We are a small firm that builds driving-simulator rigs to order, each for a single customer. One customer wants a motion seat for PC racing games: a seat on a platform that pitches and rolls with the car.

1. Volume is one a year. It is a cheap product: cost matters more than looks.
2. It carries a driver of 85 kg, whose feet and pedals press with 200 N.
3. Pitch travel is at least 13.5° in all, with at least 4° nose-down. Roll is at least 6.5° each way from level. The seat must not turn about the vertical.
4. It reaches at least 10°/s in pitch and 15°/s in roll, with constant reversals, several evenings a week in a dry room.
5. All movement stays within 1.1 m by 1.8 m of floor.
6. It stands free on a hard floor, and no foot lifts in normal driving.
7. No moving edge comes within 50 mm of the floor (toe gap, ISO 13854).
8. It weighs at most 75 kg and comes apart with hand tools.
9. The site has 24 V DC at 2 A, and dry air at 6 bar through 8 mm tube. Use either or both.
10. The PC's interface has a 5 V supply, outputs that pull to ground and two 0 to 5 V analogue inputs, all on one 25-pin D-sub plug.
11. The bucket seat has four M8 fixings, 345 mm across by 305 mm along. Its harness has hooks. Two 25 W bass shakers must be felt through the seat.
12. The customer's wheel deck is carried 650 to 750 mm above the floor.
13. A stop button in the driver's reach halts the seat where it is. Nothing moves again until a start button is pressed.

Our shop saws, drills, turns, mills, welds and prints plastic. Local suppliers cut and fold sheet, cast, mould rubber, paint and plate, and catalogue parts come within days.

# The design

**What the moves ask for**

Driver and rig weigh about 1.48 kN. The line through the pad edges on one side lies about 0.39 m from their centre of mass, so a roll moment of 1.48 × 0.39 ≈ 580 N m lifts a leg. That caps what the frame can see in roll, and I size the main tubes for it, reversing, at about half of yield. Normal driving should need at most 400 N from each actuator, an estimate still to be tested.

**Where to push, and with what**

| Choice | Taken | Loses, and why |
|---|---|---|
| Drive | two air cylinders | Electric actuators: 2 × 400 N × 0.13 m/s = 104 W, and the supply gives 48 W |
| Place | behind the seat, on a T | Under the seat, with a 0.25 m lever: the same 480 N m of pitch takes 960 N each, nearly the whole 990 N pull |
| Pivot | one rubber cab mount | Universal joint: two bearing axes to buy, align and grease, and no self-centring |
| Frame | bolted tube | Welded: the 0.78 m T could not come off with hand tools |

Equal strokes pitch the seat and opposite strokes roll it. The upper eyes stand 250 mm to each side, 527 mm behind and 797 mm above the pivot. With the struts' lean, each cylinder has a lever of 0.60 m in pitch and 0.37 m in roll.

A 50 mm bore at 6 bar pushes 1,178 N and pulls 990 N.

| Axis | Travel | Speed at 130 mm/s | Stalled moment |
|---|---|---|---|
| Pitch | 4.6° forward, 10.5° back | 12°/s | 1,190 N m pulling, 1,410 pushing |
| Roll | ±7.5° from level | 20°/s | 800 N m |

Holding the driver at full backward pitch takes 834 N × 0.18 m = 150 N m, or 125 N a cylinder, before the frame's own weight.

The 160 mm stroke is split 49 mm out and 111 mm in. More outward stroke would give more roll from level, which the brief doesn't need, and bring the nose nearer the floor.

**A pivot that bends**

Driver, frame and seat put 1.25 kN on the mount. With both cylinders stalled in pull it carries 1.25 + 2 × 0.99 × 0.98 = 3.2 kN, against a rating of 4 kN. Stalled in push, they lift the frame with 2.3 kN, more than its load. So a second cone sits above the pivot plate, and one M10 bolt squeezes both with 1.9 kN. That brings the lower one to 1.9 + 3.2 / 2 = 3.5 kN at most. The rubber is never pulled, and the frame cannot leave the base.

Rubber also lets the seat twist. Two links, 646 mm between centres, run from the rear leg tips to the rails abreast of the pivot and block yaw. They draw the frame fore and aft by up to 4 mm, which the rubber takes in shear. At full roll, 12° with 3° of backward pitch, their slope turns the seat by about 0.6°, or 3 mm at its edge.

**A T that takes reversals**

At 580 N m of roll each cylinder gives about 780 N. At the top bolt of its foot joint the spine then sees 548 N m. With a 4 mm wall its modulus is 3.0 cm³, so the stress is 183 MPa in S355. A 1 mm wall would reach 523 MPa and yield.

The crossbar's moment enters the spine through three M6 bolts at 50 mm pitch: 410 N m / 0.1 m = 4.1 kN on each outer bolt. Clamped at 9 kN with friction of 0.15 on two faces, a plain bolt holds 2.7 kN and slips. These joints, the spine's foot and the rear corners therefore get 18 fitted bolts, in holes reamed through each clamped joint.

**A base under the cylinders**

Two layers of tube form an X, each diagonal 32° from the centre line. The rear legs are 770 mm long and carry the cylinders' feet near their tips. The front legs are 650 mm, for whoever stands on the footboard's front edge. Each rear leg has one whole diagonal with a 3.2 mm wall; the half legs need only 1 mm, which holds the mass down.

**Pieces at one a year**

No piece needs a mould or die. Most sheet outlines carry their holes, so those parts need no marking out.

| Pieces | Material | Process and what it asks |
|---|---|---|
| Diagonals, rails, rear tube, spine | S355 tube, 30 square | sawn, drilled in a jig; square ends |
| Half legs, cross members, crossbar | S235 tube, 1 mm wall | the same, but half legs mitred at the crossing; sleeves at bolts |
| Pivot plate, front plates, wheel arms | S355 sheet | laser |
| Hub plate, gussets, corner plates, uprights | S235 sheet | laser; fitted holes drilled and reamed |
| Seat supports | S235, 2.5 mm | laser, folded; holes near bends drilled afterwards |
| Cylinder and link brackets | S235 angle | sawn, drilled |
| Tray, tie plate, shaker plate, sensor plates | aluminium 5052 | laser, some folded |
| Rod-end spacers | free-cutting steel | turned |
| Pulleys, manifold | aluminium 6061 | turned; milled |
| Footboard | 9 mm plywood | sawn, varnished |

Cylinders, valves, rod ends, mount, seat, harness, shakers and fasteners are bought. Bare steel gets a film of oil, enough for a dry room.

**Air, signals and stopping**

Each cylinder has a 5/3 valve with a closed centre. Exhaust throttles set the speed. A cylinder then draws 1,963 mm² × 130 mm/s × 7 = 1.8 l/s of free air, which the customer's compressor must keep up with.

A draw-wire sensor on each cylinder turns a potentiometer by 160 / 33 rad = 278° of its 340°. A bolt sliding in a bush stops the piston rod from turning, so the cord stays in line.

The stop button drops a holding relay. The valves close and trap the air, and a dump valve vents their supply. Buttons at the cylinder ports release the trapped air, so the seat can be moved by hand.

Valves and relay board sit on a tray between the front legs. Hoses run along the outside of the rear legs and up the struts, with a loop at each foot for the swing. At the board every lead ends in a keyed plug.

**Building and service**

1. Cross the legs; bolt on the hub plate, lower cone and valve tray.
2. Set the pivot plate on the cone and draw down the upper cone.
3. Bolt up the frame, T and seat on the bench, reaming joint by joint, and lower them onto the pivot plate.
4. Pin in the cylinders and links; add front plates, footboard and wheel arms.
5. Connect hoses and leads; set the throttles with the seat empty.

A cylinder comes out once its two pins, its hoses and its sensor lead are off.

**Check against the brief**

- 1, volume and cost: no moulds or dies; not costed, which must be done before release.
- 2, load: stalled, the pivot's lower cone carries 3.5 of 4 kN and the pivot plate sees about 250 of 355 MPa; the plywood sees about 8 MPa under 200 N, of the 30 that birch plywood bears across its grain. Met.
- 3, travel: 15.1° of pitch, 4.6° nose-down, ±7.5° of roll. Met. Yaw is blocked only to within 0.6°, and the brief allows none: missed. Before release the height of the links' feet must be worked out to cancel it, or the customer asked to accept it. Full pitch and full roll share one stroke and never come together.
- 4, speed: 12 and 20°/s by the throttle setting; to be tested. Life under constant reversals isn't shown: fatigue of the spine, crossbar, pivot plate and rubber must be worked out for a count of cycles.
- 5, floor: about 0.98 m by 1.63 m swept. Met.
- 6, standing free: missed. The legs flex, and a pull of 130 to 315 N may raise a rear tip 1.5 to 6 mm (estimate). A blocked cylinder can lift a leg. The pad under the crossing must go, so that the four tips carry all the weight, and their own pads must be thicker: under 1.25 + 2 × 0.49 = 2.2 kN the crossing sags an estimated 5 to 7 mm, and the floor is 3 mm below it. How thick, and whether the tips then stay down, must be worked out. A regulator at the air inlet, set to 3 bar, must halve the stalled roll moment to 400 N m; that leaves 495 N of pull, but speed and a softer stop are to be tested.
- 7, toe gap: met at the nose, with about 87 mm empty and an estimated 79 mm loaded. The back sets the height: on seven 3 mm discs under the pivot, full backward pitch would bring the lower gusset down to about 41 mm and two bolt ends to 34 mm. Sixteen discs raise them by 27 mm: 34 + 27 - 8 for the load = 53 mm. At full roll the link studs' ends come as low, to 60 - 8 = 52 mm, and must be cut 15 mm shorter. The back's gap isn't proven, as the 8 mm is a guess: the sag must be worked out with the pads under 6, which must be thick enough to keep 50 mm, and this gap must be measured with the driver in. The rails still pass about 38 mm over the rear legs, and a fixed guard must keep hands and feet out from between them. That protection is missed: the guard's shape, clear of links, hoses and moving rails, must be worked out. Bystanders must keep clear.
- 8, mass: 56 kg estimated with 1 mm tube throughout, plus 8 kg for the thicker walls and 2.3 kg for the long front legs and the disc stack, about 66 kg. Met as drawn; the thicker pads, regulator, guard and any rod locks must stay within the 9 kg left. It unbolts throughout.
- 9 and 10, supplies and signals: five 3 W coils draw 0.63 of 2 A, so 9 is met. The D-sub is to carry all signals, but 10 stays open until the relay board's circuit and the plug's pins are drawn.
- 11, seat: the fixings match at 345 by 305 mm, and the supports carry eye bolts for the lap hooks. Met. The shakers' feel is to be tested.
- 12, wheel: holes at 715 mm. Met.
- 13, stop: the planned circuit stops the seat, but trapped air is springy and a cylinder may run on about 13 mm at 6 bar (estimate), and further at 3 bar. Missed: will the customer accept that, or pay for a rod lock on each cylinder? Reach with the harness on is to be tested.

One more danger is a person standing at the front of the footboard. With front legs of 400 mm, 85 kg more than 650 mm ahead of the pivot would tip the base. Legs of 650 mm put their tips 551 mm ahead. On the board's front edge, at 906 mm, that person brings 834 N × 0.355 m = 296 N m. The rig, whose centre of mass lies an estimated 60 mm behind the pivot, holds against it with 647 N × 0.61 m = 395 N m. The plywood then sees about 8 × 834 / 200 = 33 MPa, so its grade, grain and thickness must be settled for that load before release. The driver still sits down from the side.

Next:

1. Work out the pads under 6 and the guard under 7, and put them and the regulator into the model below, which has none of them yet. Its release waits for this.
2. Get the customer's answer on 13. The release waits for this too, as a rod lock changes the struts, the sensors' seats and the air circuit.
3. Also before release: cost the rig, cancel the yaw under 3 or have the customer accept it, work out the fatigue under 4, shorten the link studs, draw the relay board's circuit and the plug's pins, and settle the footboard's plywood.

design.py (build123d, millimetres) builds the pieces and their assembly, and ends with product, the parts list, where each made piece names the folder of its shop programs. Its other words: bodies: what moves as one, the first standing still; joins: how the copies of a body hold; joints: a tree, each at 0 in the pose drawn; loops: pins that close a linkage; couples: gears, screws, belts and cables; cables: drawn only; order: each copy with the way it comes from, and how far; show: about six seconds of the product at work; carries: the load of its use; yearly: how many are made in a year; spec: the ratings, loads, sizes and flows of such a product; drives: what moves each axis; tools: tool points with their payload; tolerances: datums, sizes and fits that matter, by piece. Part 1 of 4:

FILE: design.py
"""Two-axis pneumatic seat mover on a bolted steel frame. The driver faces +y; the origin lies on the floor under the pivot."""

import math
from bisect import bisect
from collections import defaultdict, namedtuple
from contextlib import contextmanager
from itertools import accumulate

from build123d import *


X, Y, Z = Vector(1, 0, 0), Vector(0, 1, 0), Vector(0, 0, 1)
UP = (Align.CENTER, Align.CENTER, Align.MIN)
DOWN = (Align.CENTER, Align.CENTER, Align.MAX)
SIDES = {-1: "left", 1: "right"}

# ---- Stock and holes
TUBE, TUBE_R = 30, 2
HALF = TUBE / 2
Section = namedtuple("Section", "wall corner")
LIGHT, MEDIUM, HEAVY, SPINE_SECTION = Section(1, TUBE_R), Section(2, 3), Section(3.2, 4), Section(4, 4)
PITCH = 50
HALF_PITCH = PITCH // 2
LIGHT_HOLE = 10
CLEAR = {3: 3.4, 4: 4.5, 6: 6.6, 8: 9, 10: 11, 14: 14.5, 16: 16.5}  # clearance hole for each thread
FITTED = {6: 7, 8: 9}  # the ground shank of a fitted bolt, k6, and the H7 hole that is reamed for it
PLATE, GUSSET_T, SHEET = 5, 3, 2
CORNER_R = 2
PLUG_HEAD, PLUG_DEEP, SQUEEZE = 4, 13, 0.1
CRUSH_WALL, CRUSH_D, CRUSH_PLAY = 1.5, {6: 10, 8: 12}, 0.2  # at each bolt through thin tube a sleeve goes in by one wall and bears on the other
# Where both walls carry the bolt, at the cylinder brackets and the corner plates, the sleeve slides in from the tube's end and stands between them
BRACKET_SLEEVE_D, CORNER_SLEEVE_D, CORNER_SLEEVE_BORE, INNER_PLAY = 26, 14, 8, 0.3
BUTT_GAP = 0.3  # where a half leg meets the whole one that it crosses

# ---- Base
LEG_ANGLE = 32  # each diagonal from the centre line
REAR_LEG, FRONT_LEG = 770, 650
PAD, PAD_T = (50, 26), 3  # rubber under the four tips and under the crossing
LOWER_Z, UPPER_Z, BASE_TOP = PAD_T + HALF, PAD_T + TUBE + HALF, PAD_T + 2 * TUBE
HUB, HUB_BOLT, HUB_SPARE = 250, 115, 80
HEAD_ACCESS = 12  # lets a hub screw's head into the lower tube
SUNK_HEAD, HUB_SINK, HUB_BORE = 19.6, 20, 14  # the mount's bolt, DIN 604, lies just under flush, so that the diagonal needs no hole
NIB, NIB_POCKET, NIB_POCKET_AT = (3, 3.5), 5, 8  # its nib, wide and deep, sits in a pocket of the hub plate, so the nut is tightened from above alone
FRONT_T, DISC_D, DISCS = 3, 55, 16  # twelve of the discs are the front plates' offcuts
DISC_BORE = 10.3  # the bolt's shank centres them

# ---- Pivot: a two-piece truck cab mount. One bolt draws two rubber cones against the pivot plate, each from 40 to 36 high (1.9 kN), so the rubber is only
# ever pressed, and the plate cannot leave the sleeve. The pair gives 950 N/mm up and down, 230 N/mm sideways and 335 N m a radian
MOUNT_D, MOUNT_WIDE, MOUNT_H, MOUNT_PLATE = 60, 80, 36, 4
MOUNT_SLEEVE, MOUNT_BORE, MOUNT_SPIGOT, MOUNT_HOLE = 20, 30, 42, 10.5
PIVOT_T = 4
MOUNT_Z = BASE_TOP + PLATE + DISCS * FRONT_T
PIVOT = Vector(0, 0, MOUNT_Z + MOUNT_PLATE + MOUNT_H + PIVOT_T / 2)

# ---- Leg tips
FOOT = 725  # along a rear leg to the cylinder's lower eye
FOOT_Z, UPRIGHT_BOTTOM, UPRIGHT_TOP = BASE_TOP + TUBE, PAD_T + 2, BASE_TOP + TUBE + HALF
LINK_ANGLE, LINK_ANGLE_T, LINK_ANGLE_TOP, LINK_OUT = (55, 30), 4, BASE_TOP - 3, 40
FRONT_LUG = (70, 24)

# ---- Valve tray between the front legs
TRAY_Z, TRAY_TOP, TRAY_R = PAD_T + 4, BASE_TOP - 4, 2
TRAY_FROM, TRAY_TO, TRAY_NOSE = 180, 375, (166, 338)  # it ends behind the front pads, so the base never tips onto it
TRAY_BOLTS = [(200, LOWER_Z), (350, LOWER_Z), (350, UPPER_Z)]
TRAY_FLOOR = TRAY_Z + SHEET
VALVE_Y, VALVE_BODY, VALVE_HOLES, VALVE_OUTLET, VALVE_EXHAUST = 255, (80, 27, 18), (8, 9), 9.5, 16
MANIFOLD, MANIFOLD_AT, MANIFOLD_SCREWS, MANIFOLD_GALLERY = (25, 30, 50), (125, 318), 20, 6
DUMP_BODY, DUMP_PORT, DUMP_ENDS, DUMP_COIL, NIPPLE_H = (54.5, 22, 35), 9.75, (5, 14), 29, 5  # the dump valve stands on a nipple in the manifold's inlet
INLET_AT, UNION, UNION_WAIST = (-125, 319), (14, 40), (12, 6)  # the compressor's hose plugs into a union at the tray's nose, below the frame's reach: diameter, length
BOARD, BOARD_Y, BOARD_POST = (130, 84, 1.6), 287, 8
BOARD_CORNERS = [(side * 60, k * 37) for k in SIDES for side in SIDES]
BOARD_HOLES = BOARD_CORNERS + [(side * 11, -37) for side in SIDES]
COVER_POST, COVER_SKIRT, COVER_PLAY, COVER_R = 25, 13, 1, 2
DSUB_SCREWS, DSUB_IN = 47.1, 9.12  # a D-sub 25, IEC 60807-3, on the front edge
# Each lead ends in a keyed plug of 3.5 mm pitch, whose header is flush with the board's edge.
TERMINAL_PITCH, TERMINAL_Z, HEADER, LEAD_PLUG = 3.5, 4, (9.2, 7.25), (9.4, 11.1)  # the last two: length and height
SENSOR_TERMINAL, SHAKER_TERMINAL = 42, 21  # across the rear edge, with the stop station's in the middle
RELAY_PITCH = 11
RELAY_ROWS, DUMP_ROW = [RELAY_PITCH * (k - 1.5) for k in range(4)], -2.5 * RELAY_PITCH  # along the side edges
G18, G18_PITCH, G14, G14_PITCH = 9.73, 0.907, 13.16, 1.337  # ISO 228 port threads G1/8 and G1/4
HOSE, FITTING_H, ELBOW_H, ELBOW_REACH, HOSE_IN = 8, 21, 15.5, 23.5, 18.5
LEAD, LEAD_BEND = 4, 20
TIE_BAND, TIE_BASE, TIE_ARROW, TIE_BARB, HOSE_BUNDLE, LEAD_BUNDLE = (4.8, 1.2), 2, 10, 0.5, 17, 4.2
LEG_TIES, RAIL_TIES, MEMBER_TIE = (275, 425, 525), (330, 180), 85
LOOP_BAND, LOOP_HOLE, LOOP_SPAN, INLET_SPAN = (2.5, 1), 3.6, 7, 13.2  # a plain cable tie goes through two holes
BRIDGE, BRIDGE_FROM, BRIDGE_TIE_Y, BRIDGE_POST = (140, 137), 200, 208, 50
BRIDGE_POSTS = [(side * x, y) for x, y in ((62, 207), (45, 330)) for side in SIDES]
BRIDGE_TIES = (-SENSOR_TERMINAL, -SHAKER_TERMINAL, 0, SHAKER_TERMINAL, SENSOR_TERMINAL)

# ---- Moving frame
FRAME_Z = PIVOT.Z + PIVOT_T / 2  # underside of the rails
RAIL_Z, RAIL_TOP = FRAME_Z + HALF, FRAME_Z + TUBE
RAIL_X = 170
FRAME_HALF = RAIL_X + HALF
SPINE_Y, SPINE = -482, 750
SPINE_HOLES = range(225, 526, PITCH)
BAR_Z, BAR = RAIL_TOP + SPINE + HALF, 644
RAIL_SPARES = (-410, -360)
GUSSET, GUSSET_H = 360, 195
GUSSET_WINDOW, GUSSET_EYES = (60, 78, 44), [(108, 60), (42, 126)]
GUSSET_ROW, GUSSET_COLUMN = (-150, -100, -50, 50, 100, 150), (25, 75, 125)  # across; along the spine from its end
UPPER_BOLTS, LOWER_BOLTS = (-150, -50, 50, 100, 150), (-100, -50, 50, 100)
STRAP_FOOT, STRAP_NECK = 112, 45  # half widths of the strap in front of the spine's foot
LONG_BOLT = -50  # one of the crossbar's bolts is longer than the rest
BACK_PAD = (30, 25.2, 10)  # two on the front gusset, squeezed by 1: the seat's back rests on them, clear of the bolts' heads
CORNER, CORNER_T, CORNER_RAIL, CORNER_REAR, CORNER_SPARE = 132, 2.5, (37, 72), (45, 95), (40, 42)  # measured from where the tubes' axes cross
CROSS_BOLTS = (-125, -50, 50, 125)
PIVOT_PLATE, PIVOT_CROSS, PIVOT_RAIL, PIVOT_WINDOW = 160, 70, 55, (116, 76)
TIE_Y, TIE_PLATE, TIE_RAIL = 425, 90, 30
SUPPORT_Y, SUPPORT, SUPPORT_H, SUPPORT_T, SUPPORT_R, SUPPORT_WINDOW = -360, 465, 100, 2.5, 2, 46
SUPPORT_BOLTS = (-310, -200)
SEAT_Z = RAIL_TOP + SUPPORT_H
SEAT_FIX, SEAT_SCREWS = 345, (-280, 25)  # M8 seat fixings
SEAT_ACCESS = 13.5  # under each seat screw, for the screw and a straight key
BELT_EYE_Z, BELT_EYE = 78, (36, 20, 20, 6, 13)  # an eye bolt DIN 580 M8 in each web for the lap belt: ring, its bore, collar, collar's height, shank
SHAKER_PLATE, SHAKER_AT, SHAKER_D, SHAKER_H, SHAKER_HOLES = (344, 405), (70, -130), 88, 35, 80
SHAKER_STUDS, SHAKER_NOTCH = (328, 240), 24  # six studs in the supports' top flanges carry the plate
SHAKER_WINDOW, SHAKER_WINDOW_ROWS = 70, (-245, -15)
BUMPER = (20, 16.8, 4)  # 1.5 higher than its room: the shaker plate springs, and keeps it pressed on the seat while the shaker works
FRONT_Y, FRONT_PLATE = 530, (380, 400)
FRONT_COLUMNS, FRONT_ROWS = (45, 190, 335), (*range(50, 351, PITCH), 380)
FRONT_WINDOWS, FRONT_BOLTS = (100, 200, 300), range(40, 261, 55)
ARM_ROWS, ROD_ROW = (250, 300, 350), 100
ARM_W, ARM_T, ARM_KNEE, ARM_RISE, ARM_SLANT, ARM_REACH = 45, 6, 125, 40, 280, 150  # the wheel arm from its lowest bolt: up, back and up at an angle, back
STOP_BOX, STOP_FIX, STOP_SHELF, STOP_LEG, STOP_PLATE_R = (68, 106), (48, 86), (130, 78), 66, 3
FOOT_ROD, FOOT_SLEEVE = 720, 150  # it ties the front plates together
# The footboard closes the bay between the rails, and takes the heels and the pedals. The driver sits down from the side, but the front legs also bear 85 kg at the board's front edge.
FOOTBOARD_T, FOOTBOARD_PLAY, FOOTBOARD_BOLTS = 9, 1, (500, 820)
SLEEVE_D, SLEEVE_WALL = 10, 0.8
EYE_X, EYE_OUT, FORK, BRACKET, BRACKET_T, BRACKET_BOLT = 250, 30, 29, (50, 30), 4, 30

# ---- Links and cylinders. Rod ends to ISO 12240-4, cylinders to ISO 15552.
RodEnd = namedtuple("RodEnd", "bore wide eye head ball reach thread neck flats collar")
END_8 = RodEnd(8, 12, 9, 22, 15.88, 36, 16, 12.5, 14, 5)
END_14 = RodEnd(14, 23, 13.5, 38, 28.58, 66, 40, 14, 0, 0)  # male, with a wide ball that tilts 25 degrees: the strut leans 5 from its pin's plane, and over 15 in full roll
END_16 = RodEnd(16, 21, 15, 38, 28.58, 64, 28, 22, 22, 8)
LINK_SPACER, LINK_ROD, LINK_STUD = (13, 8.2, 7.2, 1.2), 600, 110  # a spacer: outside, bore, length, chamfer toward the ball
FOOT_SPACER = (21, CLEAR[14], (TUBE - END_14.wide) / 2, 2)
EYE_SPACER = (24, CLEAR[16], (FORK - END_16.wide) / 2, 2)
BORE, STROKE, CAP, CAP_L, TIE_SQUARE, TIE_TAP = 50, 160, 65, 33, 46.5, 16
BARREL = 106 + STROKE
COLLAR_D, COLLAR_H, ROD_D, ROD_OUT, ROD_THREAD = 40, 27, 20, 37, 32
STRUT_TUBE, STRUT_ROD, STRUT_PLATE, STRUT_SQUARE, STRUT_IN = 331.5, 376, 8, 72, 14
STRUT_SEAT = 37  # from the lower eye to the strut plate
PUSH, PULL = 1178, 990  # newtons at 6 bar
SPEED = 130  # mm/s, set at the exhaust throttles

# ---- Draw-wire sensors
SENSOR_PLATE, SENSOR_CORNER, SENSOR_POSTS, SENSOR_GAPS, SENSOR_TIE = (72, 86), 6, (48, 74), (20, 30), -34
SENSOR_OUT, SENSOR_DOWN, SENSOR_FOOT, SENSOR_R = 36.5, 50, 21.5, 2  # from the cylinder's axis, below its front face
POT_D, POT_BUSH, POT_SHAFT, POT_LENGTH, POT_FLAT, POT_TAB = 24, 8, 6, 40, 4.5, 11.5
PULLEY_D, PULLEY_ROOT, PULLEY_W, PULLEY_GROOVE, PULLEY_HUB, PULLEY_L, PULLEY_Z = 72, 65, 7, 4, 16, 13, 9
CORD, CORD_HOLE, CORD_KNOT_R = 1, 1.6, 33.7
SPRING_D, SPRING_H, SPRING_SCREWS, ARBOR_D = 46, 9, 38, 10
CORD_ARM_T, CORD_ARM_EYE, CORD_ARM_TIP = 3, 32, 10
# A long bolt on the cord arm slides in a bush on the front cap, so that the piston rod cannot turn in the barrel.
GUIDE_OUT, GUIDE_EAR, GUIDE_FOOT = 45, 22, 14  # from the cylinder's axis to the bolt; the width round it; from the axis to the guide plate's edge
GUIDE_BOLT, GUIDE_THREAD, GUIDE_TIP = 220, 41, 15
GUIDE_BUSH = (8.05, 10, 5.5, 15, 1)  # bore, outside, length, flange, its thickness
CORD_R = (PULLEY_ROOT + CORD) / 2
POT_OUT = SENSOR_OUT + SHEET + SENSOR_GAPS[0]
CORD_OUT = POT_OUT + PULLEY_Z + PULLEY_W / 2

# ---- Fasteners
HEXAGON = {3: 5.5, 4: 7, 6: 10, 8: 13, 10: 16, 14: 21, 16: 24}
BOLT_HEAD = {6: 4, 8: 5.3, 14: 8.8, 16: 10}
SOCKET_HEAD = {6: (10, 5), 8: (13, 6)}  # diameter, key
DOME_HEAD = {3: (5.7, 1.65, 2), 4: (7.6, 2.2, 2.5), 8: (14, 4.4, 5)}  # diameter, height, key
LOCK_NUT = {3: (2.4, 4), 4: (3.2, 5), 6: (5.2, 7), 8: (6.8, 9.2), 10: (8.4, 11.4), 14: (12.8, 17), 16: (14.8, 19.6)}
THIN_NUT = {8: 4, 14: 7, 16: 8}
NUT_8 = 6.8
WASHER = {6: (6.4, 12, 1.6), 7: (7.4, 14, 1.6), 8: (8.4, 16, 1.6)}

# ---- Seat: sections from the front lip to the top of the headrest.
# Each row: y, z of the shell's centre line; y, z of the rim; half width of the shell, of the rim; thickness of the rim, of the padding.
SEAT_ROWS = [
    (214, 297, 215, 329, 190, 194, 18, 24),
    (203, 277, 209, 356, 231, 235, 32, 48),
    (165, 263, 175, 399, 248, 252, 40, 62),
    (90, 258, 88, 441, 243, 253, 40, 68),
    (-20, 258, -8, 472, 233, 249, 40, 68),
    (-150, 258, -78, 498, 221, 244, 40, 68),
    (-270, 258, -123, 525, 211, 243, 40, 70),
    (-345, 258, -152, 552, 206, 246, 40, 80),
    (-380, 286, -177, 576, 205, 247, 40, 85),
    (-391, 348, -212, 601, 201, 249, 40, 70),
    (-402, 443, -264, 630, 198, 249, 40, 60),
    (-420, 543, -323, 656, 198, 245, 38, 54),
    (-441, 643, -370, 686, 196, 246, 36, 48),
    (-452, 718, -378, 728, 192, 248, 36, 46),
    (-456, 788, -358, 788, 183, 274, 36, 46),
    (-456, 853, -333, 853, 175, 296, 36, 46),
    (-456, 908, -332, 905, 171, 290, 36, 46),
    (-458, 948, -376, 943, 171, 246, 36, 46),
    (-470, 983, -415, 981, 169, 178, 36, 46),
    (-484, 1023, -432, 1023, 152, 154, 36, 46),
    (-493, 1088, -441, 1090, 121, 124, 36, 46),
    (-491, 1128, -445, 1131, 79, 82, 30, 40),
    (-484, 1147, -454, 1149, 40, 42, 20, 25),
    (-478, 1151, -460, 1152, 22, 23, 11, 15),
]
SEAT_SEAM, SEAT_TAP, SIDE_FIXING = 24, 18, (211, -310, 334)
DRIVER, DRIVER_KG = Vector(0, -100, 563), 85  # a seated driver's centre of mass
TRIM_RIM, TRIM_LIP, TRIM_WALL, TRIM_R = 15, 4, 4, 22
SHOULDER_TRIM, SHOULDER_AT, SHOULDER_LEAN = (138, 138, 52), (16, -425, 915), 18  # two sides and depth; the square corner
HIP_TRIM, HIP_AT, HIP_LEAN = (190, 108, 62), (195, -272, 365), (3, 6)

# ---- Harness: each row is a point of the webbing's centre line and the way across it, longer where it crosses an edge on the slant.
WEBBING, WEBBING_STEP = (48, 2), 8
BAR_SQUARE, LOOP_R, LOOP_NECK, LOOP_SEWN, V_SEWN, STITCH_ROWS = 4, 3, 14, 68, 28, 6
ADJUSTER_AT, ADJUSTER_BAR = Vector(47, -522, 871), 9
BUCKLE_AT, BUCKLE_BAR, CUSHION = Vector(0, -150, 329.4), 30, Y.rotate(Axis.X, 2.3)  # it lies on the cushion's slope
SHOULDER_RUN = [((68, -128, 333.3), X), ((68, -180, 331.4), X), ((66, -250, 341), X), ((60, -305, 388), X), ((57, -340, 473), X), ((57, -378, 643), X), ((57, -400, 803), X), ((57, -392, 908), X), ((57, -406, 947), X), ((57, -440, 950), X)]
RIGHT_TAIL = [((56, -468, 944), X), ((52, -498, 944), X), ((50, -515, 937), X), ((48, -518, 915), X), ((47, -518, 896), X)]
LEFT_TAIL = [((-56, -466, 944), X), ((-34, -498, 944), X * 1.2), ((-14, -515, 943), X * 1.3), ((6, -522, 933), X * 1.3), ((38, -522, 912), X * 1.1), ((47, -522, 903), X), ((47, -522, 897), X)]
HOOK_TWIST = X.rotate(Axis.Z, 45)
HANGING = [((47, -522, 813), X), ((47, -522, 788), X), ((55, -526, 738), X.rotate(Axis.Z, 15)), ((66, -535, 673), HOOK_TWIST), ((68, -539, 563), HOOK_TWIST), ((66, -540, 333), HOOK_TWIST), ((62, -540, 233), HOOK_TWIST), ((62, -540, 187), HOOK_TWIST)]
LAP_RUN = [((86, *tuple(BUCKLE_AT)[1:]), CUSHION), ((104, *tuple(BUCKLE_AT)[1:]), CUSHION), ((134, -170, 355), Y), ((166, -200, 385), Y), ((215, -212, 391), Y), ((248, -212, 387), Y), ((262, -208, 353), Y), ((262, -205, 328), Y), ((262, -205, 303), Y)]
HOOK_L, HOOK_NOSE, HOOK_THROAT, HOOK_SWING = 72, 32, 16, -12
CHEST_ADJUSTER, CHEST_TILT = 5, 35  # the row of the shoulder run that it sits on, and how far it leans from upright
TONGUE, TONGUE_WINDOW, RELEASE = (26, 44, 3), 12, (34, 20)

# Seat, driver and harness are listed for rails whose tops lie 163 over the floor; the discs under the pivot lift them with the frame.
LIFT = RAIL_TOP - 163
SEAT_ROWS = [(y, z + LIFT, rim_y, rim_z + LIFT, *rest) for y, z, rim_y, rim_z, *rest in SEAT_ROWS]
SIDE_FIXING, SHOULDER_AT, HIP_AT = [(x, y, z + LIFT) for x, y, z in (SIDE_FIXING, SHOULDER_AT, HIP_AT)]
DRIVER, ADJUSTER_AT, BUCKLE_AT = [point + Z * LIFT for point in (DRIVER, ADJUSTER_AT, BUCKLE_AT)]
SHOULDER_RUN, RIGHT_TAIL, LEFT_TAIL, HANGING, LAP_RUN = [[((x, y, z + LIFT), way) for (x, y, z), way in run] for run in (SHOULDER_RUN, RIGHT_TAIL, LEFT_TAIL, HANGING, LAP_RUN)]


def leg_way(side, front=False):
    """Along a leg, away from the hub."""
    return Vector(side * math.sin(math.radians(LEG_ANGLE)), math.cos(math.radians(LEG_ANGLE)) * (1 if front else -1), 0)


def leg_out(side, front=False):
    """Square to a leg, toward its own side of the machine."""
    way = leg_way(side, front)
    return Vector(side * abs(way.Y), -math.copysign(way.X, way.Y), 0)


def on_leg(side, along, out, z, front=False):
    return leg_way(side, front) * along + leg_out(side, front) * out + Z * z


def foot_eye(side):
    return on_leg(side, FOOT, 0, FOOT_Z)


def top_eye(side):
    return Vector(side * EYE_X, SPINE_Y - HALF - EYE_OUT, BAR_Z)


def link_foot(side):
    return on_leg(side, FOOT, LINK_OUT, LINK_ANGLE_TOP + LINK_SPACER[2] + END_8.wide / 2)


def link_head(side):
    """Straight under the rail, abreast of the pivot."""
    return Vector(side * RAIL_X, 0, FRAME_Z - PIVOT_T - NUT_8 - LINK_SPACER[2] - END_8.wide / 2)


LINK_SLEEVE = (link_head(1) - link_foot(1)).length - 2 * (END_8.reach + THIN_NUT[8])
STRUT = (top_eye(1) - foot_eye(1)).length
REAR_FACE = STRUT_SEAT + STRUT_PLATE + NUT_8 + STRUT_TUBE + THIN_NUT[8]  # along the strut from its lower eye
FRONT_FACE = REAR_FACE + BARREL
SHOULDER = STRUT - END_16.reach - THIN_NUT[16] - CORD_ARM_T
EXTENDED = SHOULDER - FRONT_FACE - ROD_OUT  # with the seat level: the 48 mm that are left keep the loaded nose over 50 mm from the floor, the toe gap of ISO 13854
PULLEY_TURN = math.degrees((EXTENDED - STROKE / 2) / CORD_R)  # the cord is knotted so that at half stroke the wiper is at mid-track, the shaft's flat facing away from the lugs
RAIL_FROM, RAIL_TO = SPINE_Y + HALF, FRONT_Y + FRONT_PLATE[0] - PLUG_HEAD


# ================================================================ Tubes
# A hole: its place along the tube, its diameter, and "across" or "upright" through both walls ("reamed" or "reamed upright" for a fitted bolt), or the one wall that it is in.
Tube = namedtuple("Tube", "section start end holes mitre", defaults=[0])
WALLS = {"top": Z, "under": -Z, "left": Y, "right": -Y}
MOUTHS = {outside + CRUSH_PLAY: d for d, outside in CRUSH_D.items()}


def holes(places, d, way):
    return [(place, d, way) for place in places]


def bolt_holes(places, mouth, d=6, sleeved=True):
    """Through both walls; the mouth's wall is then opened out for a crush sleeve."""
    return holes(places, CLEAR[d], "upright" if WALLS[mouth].Z else "across") + holes(places if sleeved else [], CRUSH_D[d] + CRUSH_PLAY, mouth)


def leg_holes(upper, front, sleeved=False):
    if front:
        bolts = [along for along, z in TRAY_BOLTS if (z == UPPER_Z) == upper]
    else:
        bolts = [FOOT]
    first = 175 if upper == front else 200
    light = [along for along in range(first, FRONT_LEG - PITCH if front else FOOT - HALF_PITCH, PITCH) if along not in bolts]
    row = holes(light, LIGHT_HOLE, "across") + bolt_holes(bolts, "right" if upper else "left", sleeved=sleeved)
    return row + (bolt_holes([HUB_BOLT], "top", sleeved=sleeved) if upper else [(HUB_BOLT, CLEAR[6], "top"), (HUB_BOLT, HEAD_ACCESS, "under")])


def whole_leg(upper):
    front = [(-along, d, way) for along, d, way in leg_holes(upper, True)]
    return Tube(HEAVY, -FRONT_LEG, REAR_LEG, front + leg_holes(upper, False))


def half_leg(upper, front):
    start = (HALF + BUTT_GAP) / math.sin(math.radians(2 * LEG_ANGLE))
    return Tube(LIGHT, start, FRONT_LEG if front else REAR_LEG, leg_holes(upper, front, True), (90 - 2 * LEG_ANGLE) * (-1 if upper else 1))


def spare_holes(bolts):
    return holes([x for x in GUSSET_ROW if x not in bolts], CLEAR[6], "across")


RAIL_BOLTS = [*SUPPORT_BOLTS, -PIVOT_RAIL, PIVOT_RAIL, TIE_Y - TIE_RAIL, TIE_Y + TIE_RAIL, *FOOTBOARD_BOLTS]
TUBES = {
    "upper_diagonal": whole_leg(True),
    "lower_diagonal": whole_leg(False),
    "upper_rear_leg": half_leg(True, False),
    "lower_rear_leg": half_leg(False, False),
    "upper_front_leg": half_leg(True, True),
    "lower_front_leg": half_leg(False, True),
    "rail": Tube(MEDIUM, RAIL_FROM, RAIL_TO, holes([SPINE_Y + y for y in CORNER_RAIL], FITTED[6], "reamed upright") + bolt_holes(RAIL_BOLTS, "top") + bolt_holes([0], "top", 8) + bolt_holes([FRONT_Y + y for y in FRONT_BOLTS], "left") + holes(RAIL_TIES, CLEAR[6], "under") + holes(RAIL_SPARES, CLEAR[6], "across")),
    "rear_tube": Tube(HEAVY, PLUG_HEAD - FRAME_HALF, FRAME_HALF - PLUG_HEAD, holes(LOWER_BOLTS, FITTED[6], "reamed") + spare_holes(LOWER_BOLTS) + holes([side * (RAIL_X - x) for side in SIDES for x in CORNER_REAR], FITTED[6], "reamed upright")),
    "cross_member": Tube(LIGHT, HALF - RAIL_X, RAIL_X - HALF, bolt_holes(CROSS_BOLTS, "top") + holes([side * MEMBER_TIE for side in SIDES], CLEAR[6], "top")),
    "spine": Tube(SPINE_SECTION, 0, SPINE, holes(GUSSET_COLUMN, FITTED[8], "reamed") + holes([SPINE - z for z in GUSSET_COLUMN], FITTED[6], "reamed") + holes(SPINE_HOLES, LIGHT_HOLE, "across")),
    "crossbar": Tube(LIGHT, -BAR / 2, BAR / 2, bolt_holes(UPPER_BOLTS, "right") + spare_holes(UPPER_BOLTS) + holes([side * EYE_X + k * BRACKET_BOLT for side in SIDES for k in SIDES], CLEAR[6], "across")),
}


def bore(section, over=0):
    """The inside of a square tube."""
    inside, corner = TUBE - 2 * section.wall + over, section.corner - section.wall
    with BuildSketch() as shape:
        Rectangle(inside, inside)
        if corner:
            fillet(shape.vertices(), corner + over / 2)
    return shape.sketch


def square_tube(name):
    """Square tube along X, with its start cut to the mitre."""
    section, start, end, row, mitre = TUBES[name]
    lean, inside = HALF * math.tan(math.radians(mitre)), bore(section)
    with BuildPart() as tube:
        with BuildSketch(Plane.YZ.offset(start - abs(lean))):
            RectangleRounded(TUBE, TUBE, section.corner)
            add(inside, mode=Mode.SUBTRACT)
        extrude(amount=end - start + abs(lean))
        if mitre:
            split(bisect_by=Plane((start, 0, 0), z_dir=(HALF, -lean, 0)))
        for way, normal in {"across": Y, "reamed": Y, "upright": Z, "reamed upright": Z, **WALLS}.items():
            if drilled := [hole for hole in row if hole[2] == way]:
                with BuildSketch(Plane(Vector(), X, normal)):
                    for x, d, _ in drilled:
                        with Locations((x, 0)):
                            Circle(d / 2)
                extrude(amount=TUBE, both=way not in WALLS, mode=Mode.SUBTRACT)
    return tube.part


def make_upper_diagonal():
    return square_tube("upper_diagonal")


def make_lower_diagonal():
    return square_tube("lower_diagonal")


def make_upper_rear_leg():
    return square_tube("upper_rear_leg")


def make_lower_rear_leg():
    return square_tube("lower_rear_leg")


def make_upper_front_leg():
    return square_tube("upper_front_leg")


def make_lower_front_leg():
    return square_tube("lower_front_leg")


def make_rail():
    return square_tube("rail")


def make_rear_tube():
    return square_tube("rear_tube")


def make_cross_member():
    return square_tube("cross_member")


def make_spine():
    return square_tube("spine")


def make_crossbar():
    return square_tube("crossbar")


# ================================================================ Plates
# Plates and tubes that are too large to tumble are deburred by hand: all cut edges are broken 0.2 to 0.5.
def mirrored(places):
    return [(side * x, y) for x, y in places for side in SIDES]


def grid(width, height):
    return [(i * width / 2, j * height / 2) for i in SIDES for j in SIDES]


def outline(corners, radius=CORNER_R):
    """A polygon with rounded corners."""
    with BuildSketch() as shape:
        Polygon(*corners, align=None)
        fillet(shape.vertices(), radius)
    return shape.sketch


def plate(shape, thickness, drilled):
    """A flat piece on z = 0; drilled lists a diameter and its places for each size of hole."""
    with BuildPart() as flat:
        with BuildSketch():
            add(shape)
            for d, places in drilled:
                with Locations(*places):
                    Circle(d / 2, mode=Mode.SUBTRACT)
        extrude(amount=thickness, dir=Z)
    return flat.part


def rectangle(x0, x1, y0, y1, radius=CORNER_R):
    return outline([(x0, y0), (x1, y0), (x1, y1), (x0, y1)], radius)


HUB_BOLTS = [on_leg(side, HUB_BOLT, 0, 0, front) for side in SIDES for front in (False, True)]
HUB_HOLES = [(CLEAR[6], HUB_BOLTS + [(HUB_SPARE, 0), (-HUB_SPARE, 0), (0, HUB_SPARE), (0, -HUB_SPARE)]), (NIB_POCKET, [(NIB_POCKET_AT, 0)])]


def make_hub_plate():
    with BuildPart() as hub:
        add(plate(rectangle(-HUB / 2, HUB / 2, -HUB / 2, HUB / 2), PLATE, HUB_HOLES + [(HUB_BORE, [(0, 0)])]))
        Cone(HUB_SINK / 2, 0, HUB_SINK / 2, align=UP, mode=Mode.SUBTRACT)
    return hub.part


def make_spacer_disc():
    return plate(Circle(DISC_D / 2), FRONT_T, [(DISC_BORE, [(0, 0)])])


def make_upright():
    return plate(rectangle(-HALF, HALF, UPRIGHT_BOTTOM, UPRIGHT_TOP), PLATE, [(CLEAR[6], [(0, LOWER_Z), (0, UPPER_Z)]), (CLEAR[14], [(0, FOOT_Z)])])


def make_front_lug():
    return plate(rectangle(-PITCH * 0.3, FRONT_LUG[0] - PITCH * 0.3, -FRONT_LUG[1] / 2, FRONT_LUG[1] / 2), GUSSET_T, [(CLEAR[6], [(0, 0)]), (CLEAR[8], [(HALF_PITCH, 0)])])


# The reversing roll and pitch moments pass from the crossbar to the spine, and on to the rear tube and the rails, through fitted bolts, so these joints cannot slip.
# Each joint is clamped up, and its holes are reamed through all its pieces together.
SPINE_BOLTS = [(0, TUBE + y) for y in GUSSET_COLUMN]
UPPER_REAMED = [(FITTED[6], SPINE_BOLTS)]
LOWER_REAMED = [(FITTED[8], SPINE_BOLTS), (FITTED[6], [(x, HALF) for x in LOWER_BOLTS])]
CORNER_REAMED = [(FITTED[6], [(x, 0) for x in CORNER_REAR] + [(0, y) for y in CORNER_RAIL])]


def gusset(thickness, reamed, clearance):
    """The long edge lies on y = 0, along the crossbar or the rear tube."""
    shape = outline([(-GUSSET / 2, 0), (GUSSET / 2, 0), (GUSSET / 2, TUBE), (HALF, GUSSET_H), (-HALF, GUSSET_H), (-GUSSET / 2, TUBE)])
    return plate(shape, thickness, [*reamed, (CLEAR[6], [(x, HALF) for x in clearance]), (LIGHT_HOLE, mirrored(GUSSET_EYES)), (GUSSET_WINDOW[2], mirrored([GUSSET_WINDOW[:2]]))])


def make_upper_gusset():
    return gusset(SHEET, UPPER_REAMED, GUSSET_ROW)


def make_lower_gusset():
    return gusset(GUSSET_T, LOWER_REAMED, [x for x in GUSSET_ROW if x not in LOWER_BOLTS])


def make_spine_strap():
    """Holds the spine's front wall down on the rear tube when the cylinders pull, and puts the gusset's bolts in double shear."""
    right = [(STRAP_FOOT, 1), (STRAP_FOOT, TUBE - 1), (STRAP_NECK, TUBE - 1), (HALF, TUBE - 1 + STRAP_NECK - HALF), (HALF, TUBE + GUSSET_COLUMN[-1] + HALF)]
    return plate(outline(right + [(-x, y) for x, y in reversed(right)]), GUSSET_T, LOWER_REAMED)


def make_corner_plate():
    """Ties a rail (along y) to the rear tube (along x), one above and one below."""
    edge = HALF - TUBE_R
    shape = outline([(-edge, -edge), (CORNER - edge, -edge), (CORNER - edge, HALF), (HALF, CORNER - edge), (-edge, CORNER - edge)])
    return plate(shape, CORNER_T, [*CORNER_REAMED, (CLEAR[6], [CORNER_SPARE])])


def make_pivot_plate():
    bolts = [(x, side * PIVOT_CROSS) for x in CROSS_BOLTS for side in SIDES] + grid(2 * RAIL_X, 2 * PIVOT_RAIL)
    shape = RectangleRounded(2 * (FRAME_HALF - TUBE_R), PIVOT_PLATE, CORNER_R)
    return plate(shape, PIVOT_T, [(MOUNT_SPIGOT, [(0, 0)]), (CLEAR[8], mirrored([(RAIL_X, 0)])), (CLEAR[6], bolts), (PIVOT_WINDOW[1], mirrored([(PIVOT_WINDOW[0], 0)]))])


def make_tie_plate():
    bolts = [(x, 0) for x in CROSS_BOLTS] + grid(2 * RAIL_X, 2 * TIE_RAIL)
    return plate(RectangleRounded(2 * (FRAME_HALF - TUBE_R), TIE_PLATE, CORNER_R), GUSSET_T, [(CLEAR[6], bolts)])


FOOTBOARD_W, FOOTBOARD_FROM = 2 * (FRAME_HALF - FOOTBOARD_PLAY), TIE_Y + TIE_PLATE / 2 + FOOTBOARD_PLAY
FOOTBOARD_HOLES = mirrored([(RAIL_X, y) for y in FOOTBOARD_BOLTS])


def make_footboard():
    with BuildSketch() as shape, Locations((0, FOOTBOARD_FROM)):
        Rectangle(FOOTBOARD_W, RAIL_TO - FOOTBOARD_FROM, align=(Align.CENTER, Align.MIN))
    return plate(shape.sketch, FOOTBOARD_T, [(CLEAR[6], FOOTBOARD_HOLES)])


SUPPORT_MID = SUPPORT_Y + SUPPORT / 2
SHAKER_STUD_ROWS = [k * SHAKER_STUDS[1] / 2 for k in (-1, 0, 1)]
SHAKER_FIXINGS = mirrored([(SHAKER_STUDS[0] / 2, SUPPORT_MID + y) for y in SHAKER_STUD_ROWS])
SHAKER_SCREWS = [(side * SHAKER_AT[0] + x, SHAKER_AT[1] + y) for side in SIDES for x, y in grid(SHAKER_HOLES, SHAKER_HOLES)]
SEAT_FIXINGS = mirrored([(SEAT_FIX / 2, y) for y in SEAT_SCREWS])


def make_shaker_plate():
    """Notches keep it out from under the seat's screws."""
    rear = SUPPORT_Y + CORNER_R
    with BuildSketch() as shape:
        add(rectangle(-SHAKER_PLATE[0] / 2, SHAKER_PLATE[0] / 2, rear, rear + SHAKER_PLATE[1]))
        with Locations(*SEAT_FIXINGS):
            Circle(SHAKER_NOTCH / 2, mode=Mode.SUBTRACT)
    return plate(shape.sketch, SHEET, [(CLEAR[4], SHAKER_SCREWS + SHAKER_FIXINGS), (SHAKER_WINDOW, [(x, y) for x in (-2 * PITCH, 0, 2 * PITCH) for y in SHAKER_WINDOW_ROWS])])


def make_front_plate():
    """x runs forward from the rear edge, y up from the rail's underside."""
    large = [(FRONT_COLUMNS[0], y) for y in ARM_ROWS] + [(FRONT_COLUMNS[2], ROD_ROW)]
    small = [(x, y) for x in FRONT_COLUMNS for y in FRONT_ROWS if (x, y) not in large] + [(x, HALF) for x in FRONT_BOLTS]
    windows = [((a + b) / 2, y) for a, b in zip(FRONT_COLUMNS, FRONT_COLUMNS[1:]) for y in FRONT_WINDOWS]
    return plate(rectangle(0, FRONT_PLATE[0], 0, FRONT_PLATE[1]), FRONT_T, [(CLEAR[6], small), (CLEAR[8], large), (DISC_D, windows)])


ARM_SLOPE = (-X).rotate(Axis.Z, -ARM_RISE)
ARM_ELBOW = Y * ARM_KNEE + ARM_SLOPE * ARM_SLANT
ARM_SLANT_HOLES = [Y * ARM_KNEE + ARM_SLOPE * k * PITCH for k in (1, 2, 3, 4)]
ARM_HOLES = [ARM_ELBOW - X * (TUBE + k * PITCH) for k in (0, 1, 2)]


def make_wheel_arm():
    """x runs forward and y up from the lowest of its three bolts."""
    side = ARM_W / 2
    knee, elbow = (side * math.tan(math.radians(turn / 2)) for turn in (90 - ARM_RISE, ARM_RISE))
    x, y, tip = ARM_ELBOW.X, ARM_ELBOW.Y, ARM_ELBOW.X - ARM_REACH
    shape = outline([(-side, -side), (side, -side), (side, ARM_KNEE + knee), (x + elbow, y + side), (tip, y + side), (tip, y - side), (x - elbow, y - side), (-side, ARM_KNEE - knee)])
    return plate(shape, ARM_T, [(CLEAR[8], [(0, row - ARM_ROWS[0]) for row in ARM_ROWS]), (CLEAR[6], ARM_SLANT_HOLES + ARM_HOLES)])


BOARD_POSTS = [(x, BOARD_Y + y) for x, y in BOARD_HOLES]


def make_lead_bridge():
    """Stands on pillars over the valves and carries the relay board; the leads are tied to it ahead of their plugs."""
    ties = [(x + side * LOOP_SPAN / 2, BRIDGE_TIE_Y) for x in BRIDGE_TIES for side in SIDES]
    return plate(rectangle(-BRIDGE[0] / 2, BRIDGE[0] / 2, BRIDGE_FROM, BRIDGE_FROM + BRIDGE[1]), SHEET, [(CLEAR[3], BOARD_POSTS), (CLEAR[4], BRIDGE_POSTS), (LOOP_HOLE, ties)])


def make_strut_plate():
    return plate(RectangleRounded(STRUT_SQUARE, STRUT_SQUARE, STRUT_PLATE), STRUT_PLATE, [(CLEAR[14], [(0, 0)]), (CLEAR[8], grid(TIE_SQUARE, TIE_SQUARE))])


def make_pot_plate():
    return plate(RectangleRounded(*SENSOR_PLATE, SENSOR_CORNER), SHEET, [(CLEAR[4], grid(*SENSOR_POSTS)), (POT_BUSH + 0.3, [(0, 0)]), (3, [(POT_TAB, 0)]), (LOOP_HOLE, mirrored([(LOOP_SPAN / 2, SENSOR_TIE)]))])


def make_spring_plate():
    return plate(RectangleRounded(*SENSOR_PLATE, SENSOR_CORNER), SHEET, [(CLEAR[4], grid(*SENSOR_POSTS)), (POT_SHAFT + 1, [(0, 0)]), (CLEAR[3], mirrored([(SPRING_SCREWS / 2, 0)]))])


def arm(reach, tip_d):
    """Tapers from the eye round the piston rod to a round tip at reach."""
    slope = math.asin((CORD_ARM_EYE - tip_d) / 2 / reach.length)
    way = reach.normalized()
    left, right = (way.rotate(Axis.Z, side * (90 - math.degrees(slope))) for side in SIDES)
    with BuildSketch() as shape:
        Circle(CORD_ARM_EYE / 2)
        Polygon(*[(p.X, p.Y) for p in (left * CORD_ARM_EYE / 2, reach + left * tip_d / 2, reach + right * tip_d / 2, right * CORD_ARM_EYE / 2)], align=None)
        with Locations(reach):
            Circle(tip_d / 2)
    return shape.sketch


def make_cord_arm():
    """Clamped under the piston rod's lock nut; the cord is knotted through its tip, and its tail carries the guide bolt."""
    tip, tail = Vector(CORD_OUT, CORD_R), Vector(-GUIDE_OUT, 0)
    return plate(arm(tip, CORD_ARM_TIP) + arm(tail, GUIDE_EAR), CORD_ARM_T, [(CLEAR[16], [(0, 0)]), (CORD_ARM_T, [tip]), (CLEAR[8], [tail])])


COLLAR_ROOM = COLLAR_D + 2
GUIDE_SCREWS, GUIDE_REAMED = [(-TIE_SQUARE / 2, side * TIE_SQUARE / 2) for side in SIDES], [(GUIDE_BUSH[1], [(-GUIDE_OUT, 0)])]


def make_guide_plate():
    """Lies on the cylinder's front cap, across the rod from the sensor."""
    half = [(-GUIDE_FOOT, CAP / 2), (-CAP / 2, CAP / 2), (-GUIDE_OUT - GUIDE_EAR / 2, GUIDE_EAR / 2)]
    with BuildSketch() as shape:
        add(outline(half + [(x, -y) for x, y in reversed(half)]))
        Circle(COLLAR_ROOM / 2, mode=Mode.SUBTRACT)
    return plate(shape.sketch, CORD_ARM_T, [(CLEAR[8], GUIDE_SCREWS), *GUIDE_REAMED])


# ================================================================ Folded sheet and angle
def square_bend(u, v, thickness, radius):
    """A square bend's section: the heel at the origin, one leg u along +x and the other v along +y."""
    with BuildSketch() as section:
        Polygon((0, 0), (u, 0), (u, thickness), (thickness, thickness), (thickness, v), (0, v), align=None)
        fillet(section.vertices().sort_by_distance((thickness, thickness, 0))[0], radius)
        fillet(section.vertices().sort_by_distance((0, 0, 0))[0], radius + thickness)
    return section.sketch


SUPPORT_WINDOWS = [SUPPORT * (k / 5 - 0.5) for k in (1, 2, 3, 4)]
# Holes from the middle of the support, each with its twin at the other end so that one piece serves both sides: place, distance from the web's outer face, diameter.
SUPPORT_FOOT_HOLES = [(k * (y - SUPPORT_MID), HALF, CLEAR[d]) for k in SIDES for y, d in ((SUPPORT_BOLTS[0], 6), (-PIVOT_RAIL, 6), (0, 8))]
SUPPORT_FOOT_HOLES += [(y - SUPPORT_MID, FRAME_HALF - SEAT_FIX / 2, SEAT_ACCESS) for y in SEAT_SCREWS]
SUPPORT_SEAT_HOLES = [(y - SUPPORT_MID, FRAME_HALF - SEAT_FIX / 2, CLEAR[8]) for y in SEAT_SCREWS] + [(y, FRAME_HALF - SHAKER_STUDS[0] / 2, 4) for y in SHAKER_STUD_ROWS]
SUPPORT_EYES = mirrored([(SUPPORT / 5, BELT_EYE_Z)])  # between the windows, close under the seat; the rear one takes the eye bolt


def make_seat_support():
    """A channel along X; the web's outer face lies on y = 0, the lower flange on z = 0."""
    with BuildPart() as support:
        with BuildSketch(Plane.YZ):
            RectangleRounded(4 * TUBE, SUPPORT_H, SUPPORT_R + SUPPORT_T, align=(Align.MIN, Align.MIN))
            with Locations((SUPPORT_T, SUPPORT_T)):
                RectangleRounded(4 * TUBE, SUPPORT_H - 2 * SUPPORT_T, SUPPORT_R, align=(Align.MIN, Align.MIN), mode=Mode.SUBTRACT)
            Rectangle(TUBE, SUPPORT_H, align=(Align.MIN, Align.MIN), mode=Mode.INTERSECT)
        extrude(amount=SUPPORT / 2, both=True)
        with BuildSketch(Plane.XZ):
            with Locations(*[(x, SUPPORT_H / 2) for x in SUPPORT_WINDOWS]):
                Circle(SUPPORT_WINDOW / 2)
            with Locations(*SUPPORT_EYES):
                Circle(CLEAR[8] / 2)
        extrude(amount=-SUPPORT_T, mode=Mode.SUBTRACT)
        for z, row in ((0, SUPPORT_FOOT_HOLES), (SUPPORT_H - SUPPORT_T, SUPPORT_SEAT_HOLES)):
            with BuildSketch(Plane.XY.offset(z)):
                for x, y, d in row:
                    with Locations((x, y)):
                        Circle(d / 2)
            extrude(amount=SUPPORT_T, mode=Mode.SUBTRACT)
    return support.part


# The stop plate's origin is the middle of its heel; x runs forward, y up the wheel arm, z out from it.
STOP_HEEL = ARM_SLANT_HOLES[2] + Vector(HALF - STOP_SHELF[0] / 2, STOP_LEG - HALF)
STOP_BOLTS = [hole - STOP_HEEL for hole in ARM_SLANT_HOLES[2:]]
STOP_MIDDLE = ((STOP_BOX[1] - STOP_SHELF[0]) / 2, STOP_SHELF[1] - STOP_BOX[0] / 2)  # of the station on the shelf: forward, out
STOP_SCREWS = [(STOP_MIDDLE[0] + side * STOP_FIX[1] / 2, STOP_MIDDLE[1] + side * STOP_FIX[0] / 2) for side in SIDES]


def make_stop_plate():
    """A shelf on the slant of the right wheel arm: the buttons are pressed in the arm's stiff plane, and its level holes stay free for the wheel."""
    with BuildPart() as bracket:
        with BuildSketch(Plane(Vector(), x_dir=-Y, z_dir=-X)):
            add(square_bend(STOP_LEG, STOP_SHELF[1], GUSSET_T, STOP_PLATE_R))
        extrude(amount=STOP_SHELF[0] / 2, both=True)
        fillet(bracket.edges().filter_by(Axis.Z).group_by(Axis.Y)[0] + bracket.edges().filter_by(Axis.Y).group_by(Axis.Z)[-1], SENSOR_CORNER)
        with Locations(*STOP_BOLTS):
            Cylinder(CLEAR[6] / 2, GUSSET_T, align=UP, mode=Mode.SUBTRACT)
        with BuildSketch(Plane.XZ), Locations(*STOP_SCREWS):
            Circle(CLEAR[4] / 2)
        extrude(amount=GUSSET_T, mode=Mode.SUBTRACT)
    return bracket.part


COVER_TOP = [size + 2 * (COVER_PLAY - COVER_R) for size in BOARD[:2]]  # the flat between its bends
COVER_SKIRTS = [length - 2 * SHEET for length in COVER_TOP]  # each stops short of the corners

def make_board_cover():
    """A lid whose skirts end just over the plugs; its underside is z = 0."""
    with BuildPart() as cover:
        with BuildSketch():
            Rectangle(*COVER_TOP)
            with Locations(*BOARD_CORNERS):
                Circle(CLEAR[3] / 2, mode=Mode.SUBTRACT)
        extrude(amount=SHEET)
        for out in (X, Y, -X, -Y):
            reach, length = (COVER_TOP[0], COVER_SKIRTS[1]) if out.X else (COVER_TOP[1], COVER_SKIRTS[0])
            with BuildSketch(Plane(out * (reach / 2 + COVER_R + SHEET) + Z * SHEET, x_dir=-out, z_dir=out.cross(Z))):
                add(square_bend(TUBE, COVER_SKIRT, SHEET, COVER_R))
                Rectangle(SHEET + COVER_R, COVER_SKIRT, align=(Align.MIN, Align.MIN), mode=Mode.INTERSECT)
            extrude(amount=length / 2, both=True)
    return cover.part


SENSOR_FOOT_HOLE = SENSOR_OUT - TIE_SQUARE / 2


def make_sensor_bracket():
    """The first of a sensor's three plates, about the pulley's axis; its foot lies on the cylinder's front cap."""
    width, height = SENSOR_PLATE
    with BuildPart() as bracket:
        with BuildSketch(Plane((0, SENSOR_DOWN + SHEET, SHEET), x_dir=-Y, z_dir=X)):
            add(square_bend(SENSOR_DOWN + SHEET + height / 2, SENSOR_FOOT + SHEET, SHEET, SENSOR_R))
        extrude(amount=width / 2, both=True)
        fillet(bracket.edges().filter_by(Axis.Z).group_by(Axis.Y)[0], SENSOR_CORNER)
        with Locations(*grid(*SENSOR_POSTS)):
            Cylinder(CLEAR[4] / 2, SHEET, align=UP, mode=Mode.SUBTRACT)
        with BuildSketch(Plane.XZ.offset(-SENSOR_DOWN)):
            with Locations(*mirrored([(TIE_SQUARE / 2, -SENSOR_FOOT_HOLE)])):
                Circle(CLEAR[8] / 2)
            with Locations((0, -SENSOR_OUT)):
                Circle(COLLAR_ROOM / 2)
        extrude(amount=-SHEET, mode=Mode.SUBTRACT)
    return bracket.part


VALVE_SCREWS = mirrored([(VALVE_HOLES[0], VALVE_Y + VALVE_HOLES[1])])
MANIFOLD_FIXINGS = [(MANIFOLD_AT[0], MANIFOLD_AT[1] + side * MANIFOLD_SCREWS / 2) for side in SIDES]
TRAY_HOLES = [(CLEAR[4], BRIDGE_POSTS + MANIFOLD_FIXINGS), (LOOP_HOLE, [(INLET_AT[0] + side * INLET_SPAN / 2, INLET_AT[1]) for side in SIDES])]
VALVE_STUD = (3, 45)
TRAY_FLAT = HALF + SHEET + TRAY_R  # from a leg's axis to where the tray's floor begins


def make_valve_tray():
    """Its flanges also tie the two tubes of each front leg together."""
    right = [on_leg(1, TRAY_FROM, -TRAY_FLAT, 0, True), on_leg(1, TRAY_TO, -TRAY_FLAT, 0, True), Vector(TRAY_NOSE)]
    corners = [(p.X, p.Y) for p in right] + [(-p.X, p.Y) for p in reversed(right)]
    with BuildPart() as tray:
        with BuildSketch():
            Polygon(*corners, align=None)
            for d, places in [*TRAY_HOLES, (VALVE_STUD[0], VALVE_SCREWS)]:
                with Locations(*places):
                    Circle(d / 2, mode=Mode.SUBTRACT)
        extrude(amount=SHEET)
        with BuildPart(mode=Mode.PRIVATE) as flange:
            with BuildSketch(Plane(on_leg(1, TRAY_FROM, -HALF, 0, True), x_dir=-leg_out(1, True), z_dir=leg_way(1, True))):
                add(square_bend(TUBE, TRAY_TOP - TRAY_Z, SHEET, TRAY_R))
                Rectangle(SHEET + TRAY_R, TRAY_TOP, align=(Align.MIN, Align.MIN), mode=Mode.INTERSECT)
            extrude(amount=TRAY_TO - TRAY_FROM, dir=leg_way(1, True))
            with Locations(*[Plane(on_leg(1, along, -HALF, z - TRAY_Z, True), z_dir=leg_out(1, True)) for along, z in TRAY_BOLTS]):
                Cylinder(CLEAR[6] / 2, SHEET, align=DOWN, mode=Mode.SUBTRACT)
        add([flange.part, flange.part.mirror(Plane.YZ)])
    return tray.part


def angle_bar(legs, wall, drilled):
    """Sawn angle, one tube wide along Z: heel on the axis, first leg along +x, second along +y. drilled: leg, distance from the heel, diameter."""
    with BuildPart() as angle:
        with BuildSketch():
            Rectangle(legs[0], wall, align=(Align.MIN, Align.MIN))
            Rectangle(wall, legs[1], align=(Align.MIN, Align.MIN))
        extrude(amount=HALF, both=True)
        for leg, along, d in drilled:
            with Locations(Location((0, along, 0), (0, 90, 0)) if leg else Location((along, 0, 0), (-90, 0, 0))):
                Cylinder(d / 2, wall, align=UP, mode=Mode.SUBTRACT)
    return angle.part


LINK_BRACKET_HOLES = [(0, LINK_ANGLE_TOP - UPPER_Z, CLEAR[6]), (0, LINK_ANGLE_TOP - LOWER_Z, CLEAR[6]), (1, LINK_OUT - HALF - PLATE, CLEAR[8])]
CYLINDER_BRACKET_HOLES = [(0, EYE_OUT, CLEAR[16]), (1, BRACKET_BOLT - FORK / 2, CLEAR[6])]


def make_link_bracket():
    return angle_bar(LINK_ANGLE, LINK_ANGLE_T, LINK_BRACKET_HOLES)


def make_cylinder_bracket():
    return angle_bar(BRACKET, BRACKET_T, CYLINDER_BRACKET_HOLES)


# ================================================================ Sleeves, turned and milled pieces
def ring(outside, inside, length, nose=0):
    """With a nose it is a rod end's spacer, chamfered on top to leave the eye room to tilt."""
    with BuildPart() as part:
        Cylinder(outside / 2, length, align=UP)
        if nose:
            chamfer(part.faces().sort_by(Axis.Z)[-1].edges(), nose)
            chamfer(part.faces().sort_by(Axis.Z)[0].edges(), SPACER_EDGE)
        Cylinder(inside / 2, length, align=UP, mode=Mode.SUBTRACT)
    return part.part


FOOT_SPREADER = 2 * (FRAME_HALF - THIN_NUT[8])
SPACER_EDGE = 0.3
BRACKET_SLEEVE = (BRACKET_SLEEVE_D, CLEAR[6], TUBE - 2 * LIGHT.wall - INNER_PLAY, SPACER_EDGE)
CORNER_SLEEVE = (CORNER_SLEEVE_D, CORNER_SLEEVE_BORE, TUBE - 2 * MEDIUM.wall - INNER_PLAY, SPACER_EDGE)


def sleeve(length):
    """A tube over M8 threaded rod; it is only nipped between two nuts, and the rod carries the load."""
    return ring(SLEEVE_D, SLEEVE_D - 2 * SLEEVE_WALL, length)


CRUSH_SLEEVES = {"Crush sleeve": (LIGHT, 6), "Rail sleeve": (MEDIUM, 6), "Stud sleeve": (MEDIUM, 8)}


def crush_sleeve(section, d):
    return ring(CRUSH_D[d], CRUSH_D[d] - 2 * CRUSH_WALL, TUBE - section.wall)


def make_crush_sleeve():
    return crush_sleeve(*CRUSH_SLEEVES["Crush sleeve"])


def make_rail_sleeve():
    return crush_sleeve(*CRUSH_SLEEVES["Rail sleeve"])


def make_stud_sleeve():
    return crush_sleeve(*CRUSH_SLEEVES["Stud sleeve"])


def make_bracket_sleeve():
    """Backs the crossbar's thin walls out to their corners, so that the bracket cannot rock on them."""
    return ring(*BRACKET_SLEEVE)


def make_corner_sleeve():
    return ring(*CORNER_SLEEVE)


def make_link_sleeve():
    return sleeve(LINK_SLEEVE)


def make_strut_tube():
    return sleeve(STRUT_TUBE)


def make_foot_sleeve():
    return sleeve(FOOT_SLEEVE)


def make_foot_spreader():
    return sleeve(FOOT_SPREADER)


def make_link_spacer():
    return ring(*LINK_SPACER)


def make_foot_spacer():
    return ring(*FOOT_SPACER)


def make_eye_spacer():
    return ring(*EYE_SPACER)


PULLEY_BORE, LEAD_IN = POT_SHAFT + 0.03, 0.4
PULLEY_SCREW_Z = (PULLEY_W + PULLEY_L) / 2


def make_pulley():
    """One turn of cord, knotted through the rim; a set screw bears on the flat of the potentiometer's shaft."""
    with BuildPart() as pulley:
        Cylinder(PULLEY_D / 2, PULLEY_W, align=UP)
        Cylinder(PULLEY_HUB / 2, PULLEY_L, align=UP)
        chamfer(pulley.faces().sort_by(Axis.Z)[-1].edges(), SPACER_EDGE)
        with BuildSketch(Plane.XY.offset((PULLEY_W - PULLEY_GROOVE) / 2)):
            Circle(PULLEY_D / 2)
            Circle(PULLEY_ROOT / 2, mode=Mode.SUBTRACT)
        extrude(amount=PULLEY_GROOVE, mode=Mode.SUBTRACT)
        Cylinder(PULLEY_BORE / 2, PULLEY_L, align=UP, mode=Mode.SUBTRACT)
        Cone(PULLEY_BORE / 2 + LEAD_IN, PULLEY_BORE / 2, LEAD_IN, align=UP, mode=Mode.SUBTRACT)
        with Locations(Location((0, 0, PULLEY_SCREW_Z), (-90, 0, 0))):
            Cylinder(1.5, PULLEY_HUB, align=UP, mode=Mode.SUBTRACT)  # M3
        with Locations((-CORD_KNOT_R, 0, PULLEY_W)):
            Cylinder(CORD_HOLE / 2, PULLEY_W / 2, align=DOWN, mode=Mode.SUBTRACT)
    return pulley.part


MANIFOLD_OUTLETS = [VALVE_BODY[2] * (k + 0.5) for k in (0, 1)]  # level with the valves' supply ports
PORT_DEEP, PORT_DRILLED, MANIFOLD_TAP = 9, 12, 8
G14_DRILL, G18_DRILL, M4_DRILL = 11.8, 8.8, 3.3
GALLERY_DEEP = MANIFOLD[2] - MANIFOLD_OUTLETS[0] + MANIFOLD_GALLERY


def drill_hole(d, deep):
    """What a drill takes away below z = 0, with its point."""
    with BuildPart() as hole:
        Cylinder(d / 2, deep, align=DOWN)
        with Locations((0, 0, -deep)):
            Cone(0, d / 2, 0.3 * d, align=DOWN)
    return hole.part


def make_manifold():
    """Air comes in at the top (G1/4, ISO 228) and leaves through two G1/8 ports; two M4 screws hold it from below."""
    inlet = [Pos(0, 0, MANIFOLD[2])]
    outlets = [Location((-MANIFOLD[0] / 2, 0, z), (0, -90, 0)) for z in MANIFOLD_OUTLETS]
    fixings = [Location((0, side * MANIFOLD_SCREWS / 2, 0), (180, 0, 0)) for side in SIDES]
    with BuildPart() as block:
        Box(*MANIFOLD, align=UP)
        for mouths, thread, deep, core, cored in ((inlet, G14, PORT_DEEP, G14_DRILL, PORT_DRILLED), (outlets, G18, PORT_DEEP, G18_DRILL, PORT_DRILLED), (fixings, 4, MANIFOLD_TAP, M4_DRILL, MANIFOLD_TAP + 2)):
            with Locations(*mouths):
                Cylinder(thread / 2, deep, align=DOWN, mode=Mode.SUBTRACT)
                Cone(thread / 2, thread / 2 + LEAD_IN, LEAD_IN, align=DOWN, mode=Mode.SUBTRACT)
            add([mouth * drill_hole(core, cored) for mouth in mouths], mode=Mode.SUBTRACT)
        add(inlet[0] * drill_hole(MANIFOLD_GALLERY, GALLERY_DEEP), mode=Mode.SUBTRACT)
    return block.part


def make_relay_board():
    return plate(RectangleRounded(*BOARD[:2], CORNER_R), BOARD[2], [(3.2, BOARD_HOLES + mirrored([(DSUB_SCREWS / 2, BOARD[1] / 2 - DSUB_IN)]))])


# ================================================================ Standard parts
def hexagon(flats):
    with BuildSketch() as shape:
        RegularPolygon(flats / 2, 6, major_radius=False)
    return shape.sketch


def make_bolt(d, length):
    with BuildPart() as bolt:
        extrude(hexagon(HEXAGON[d]), BOLT_HEAD[d])
        Cylinder(d / 2, length, align=DOWN)
    return bolt.part


FITTED_THREAD = 14.5
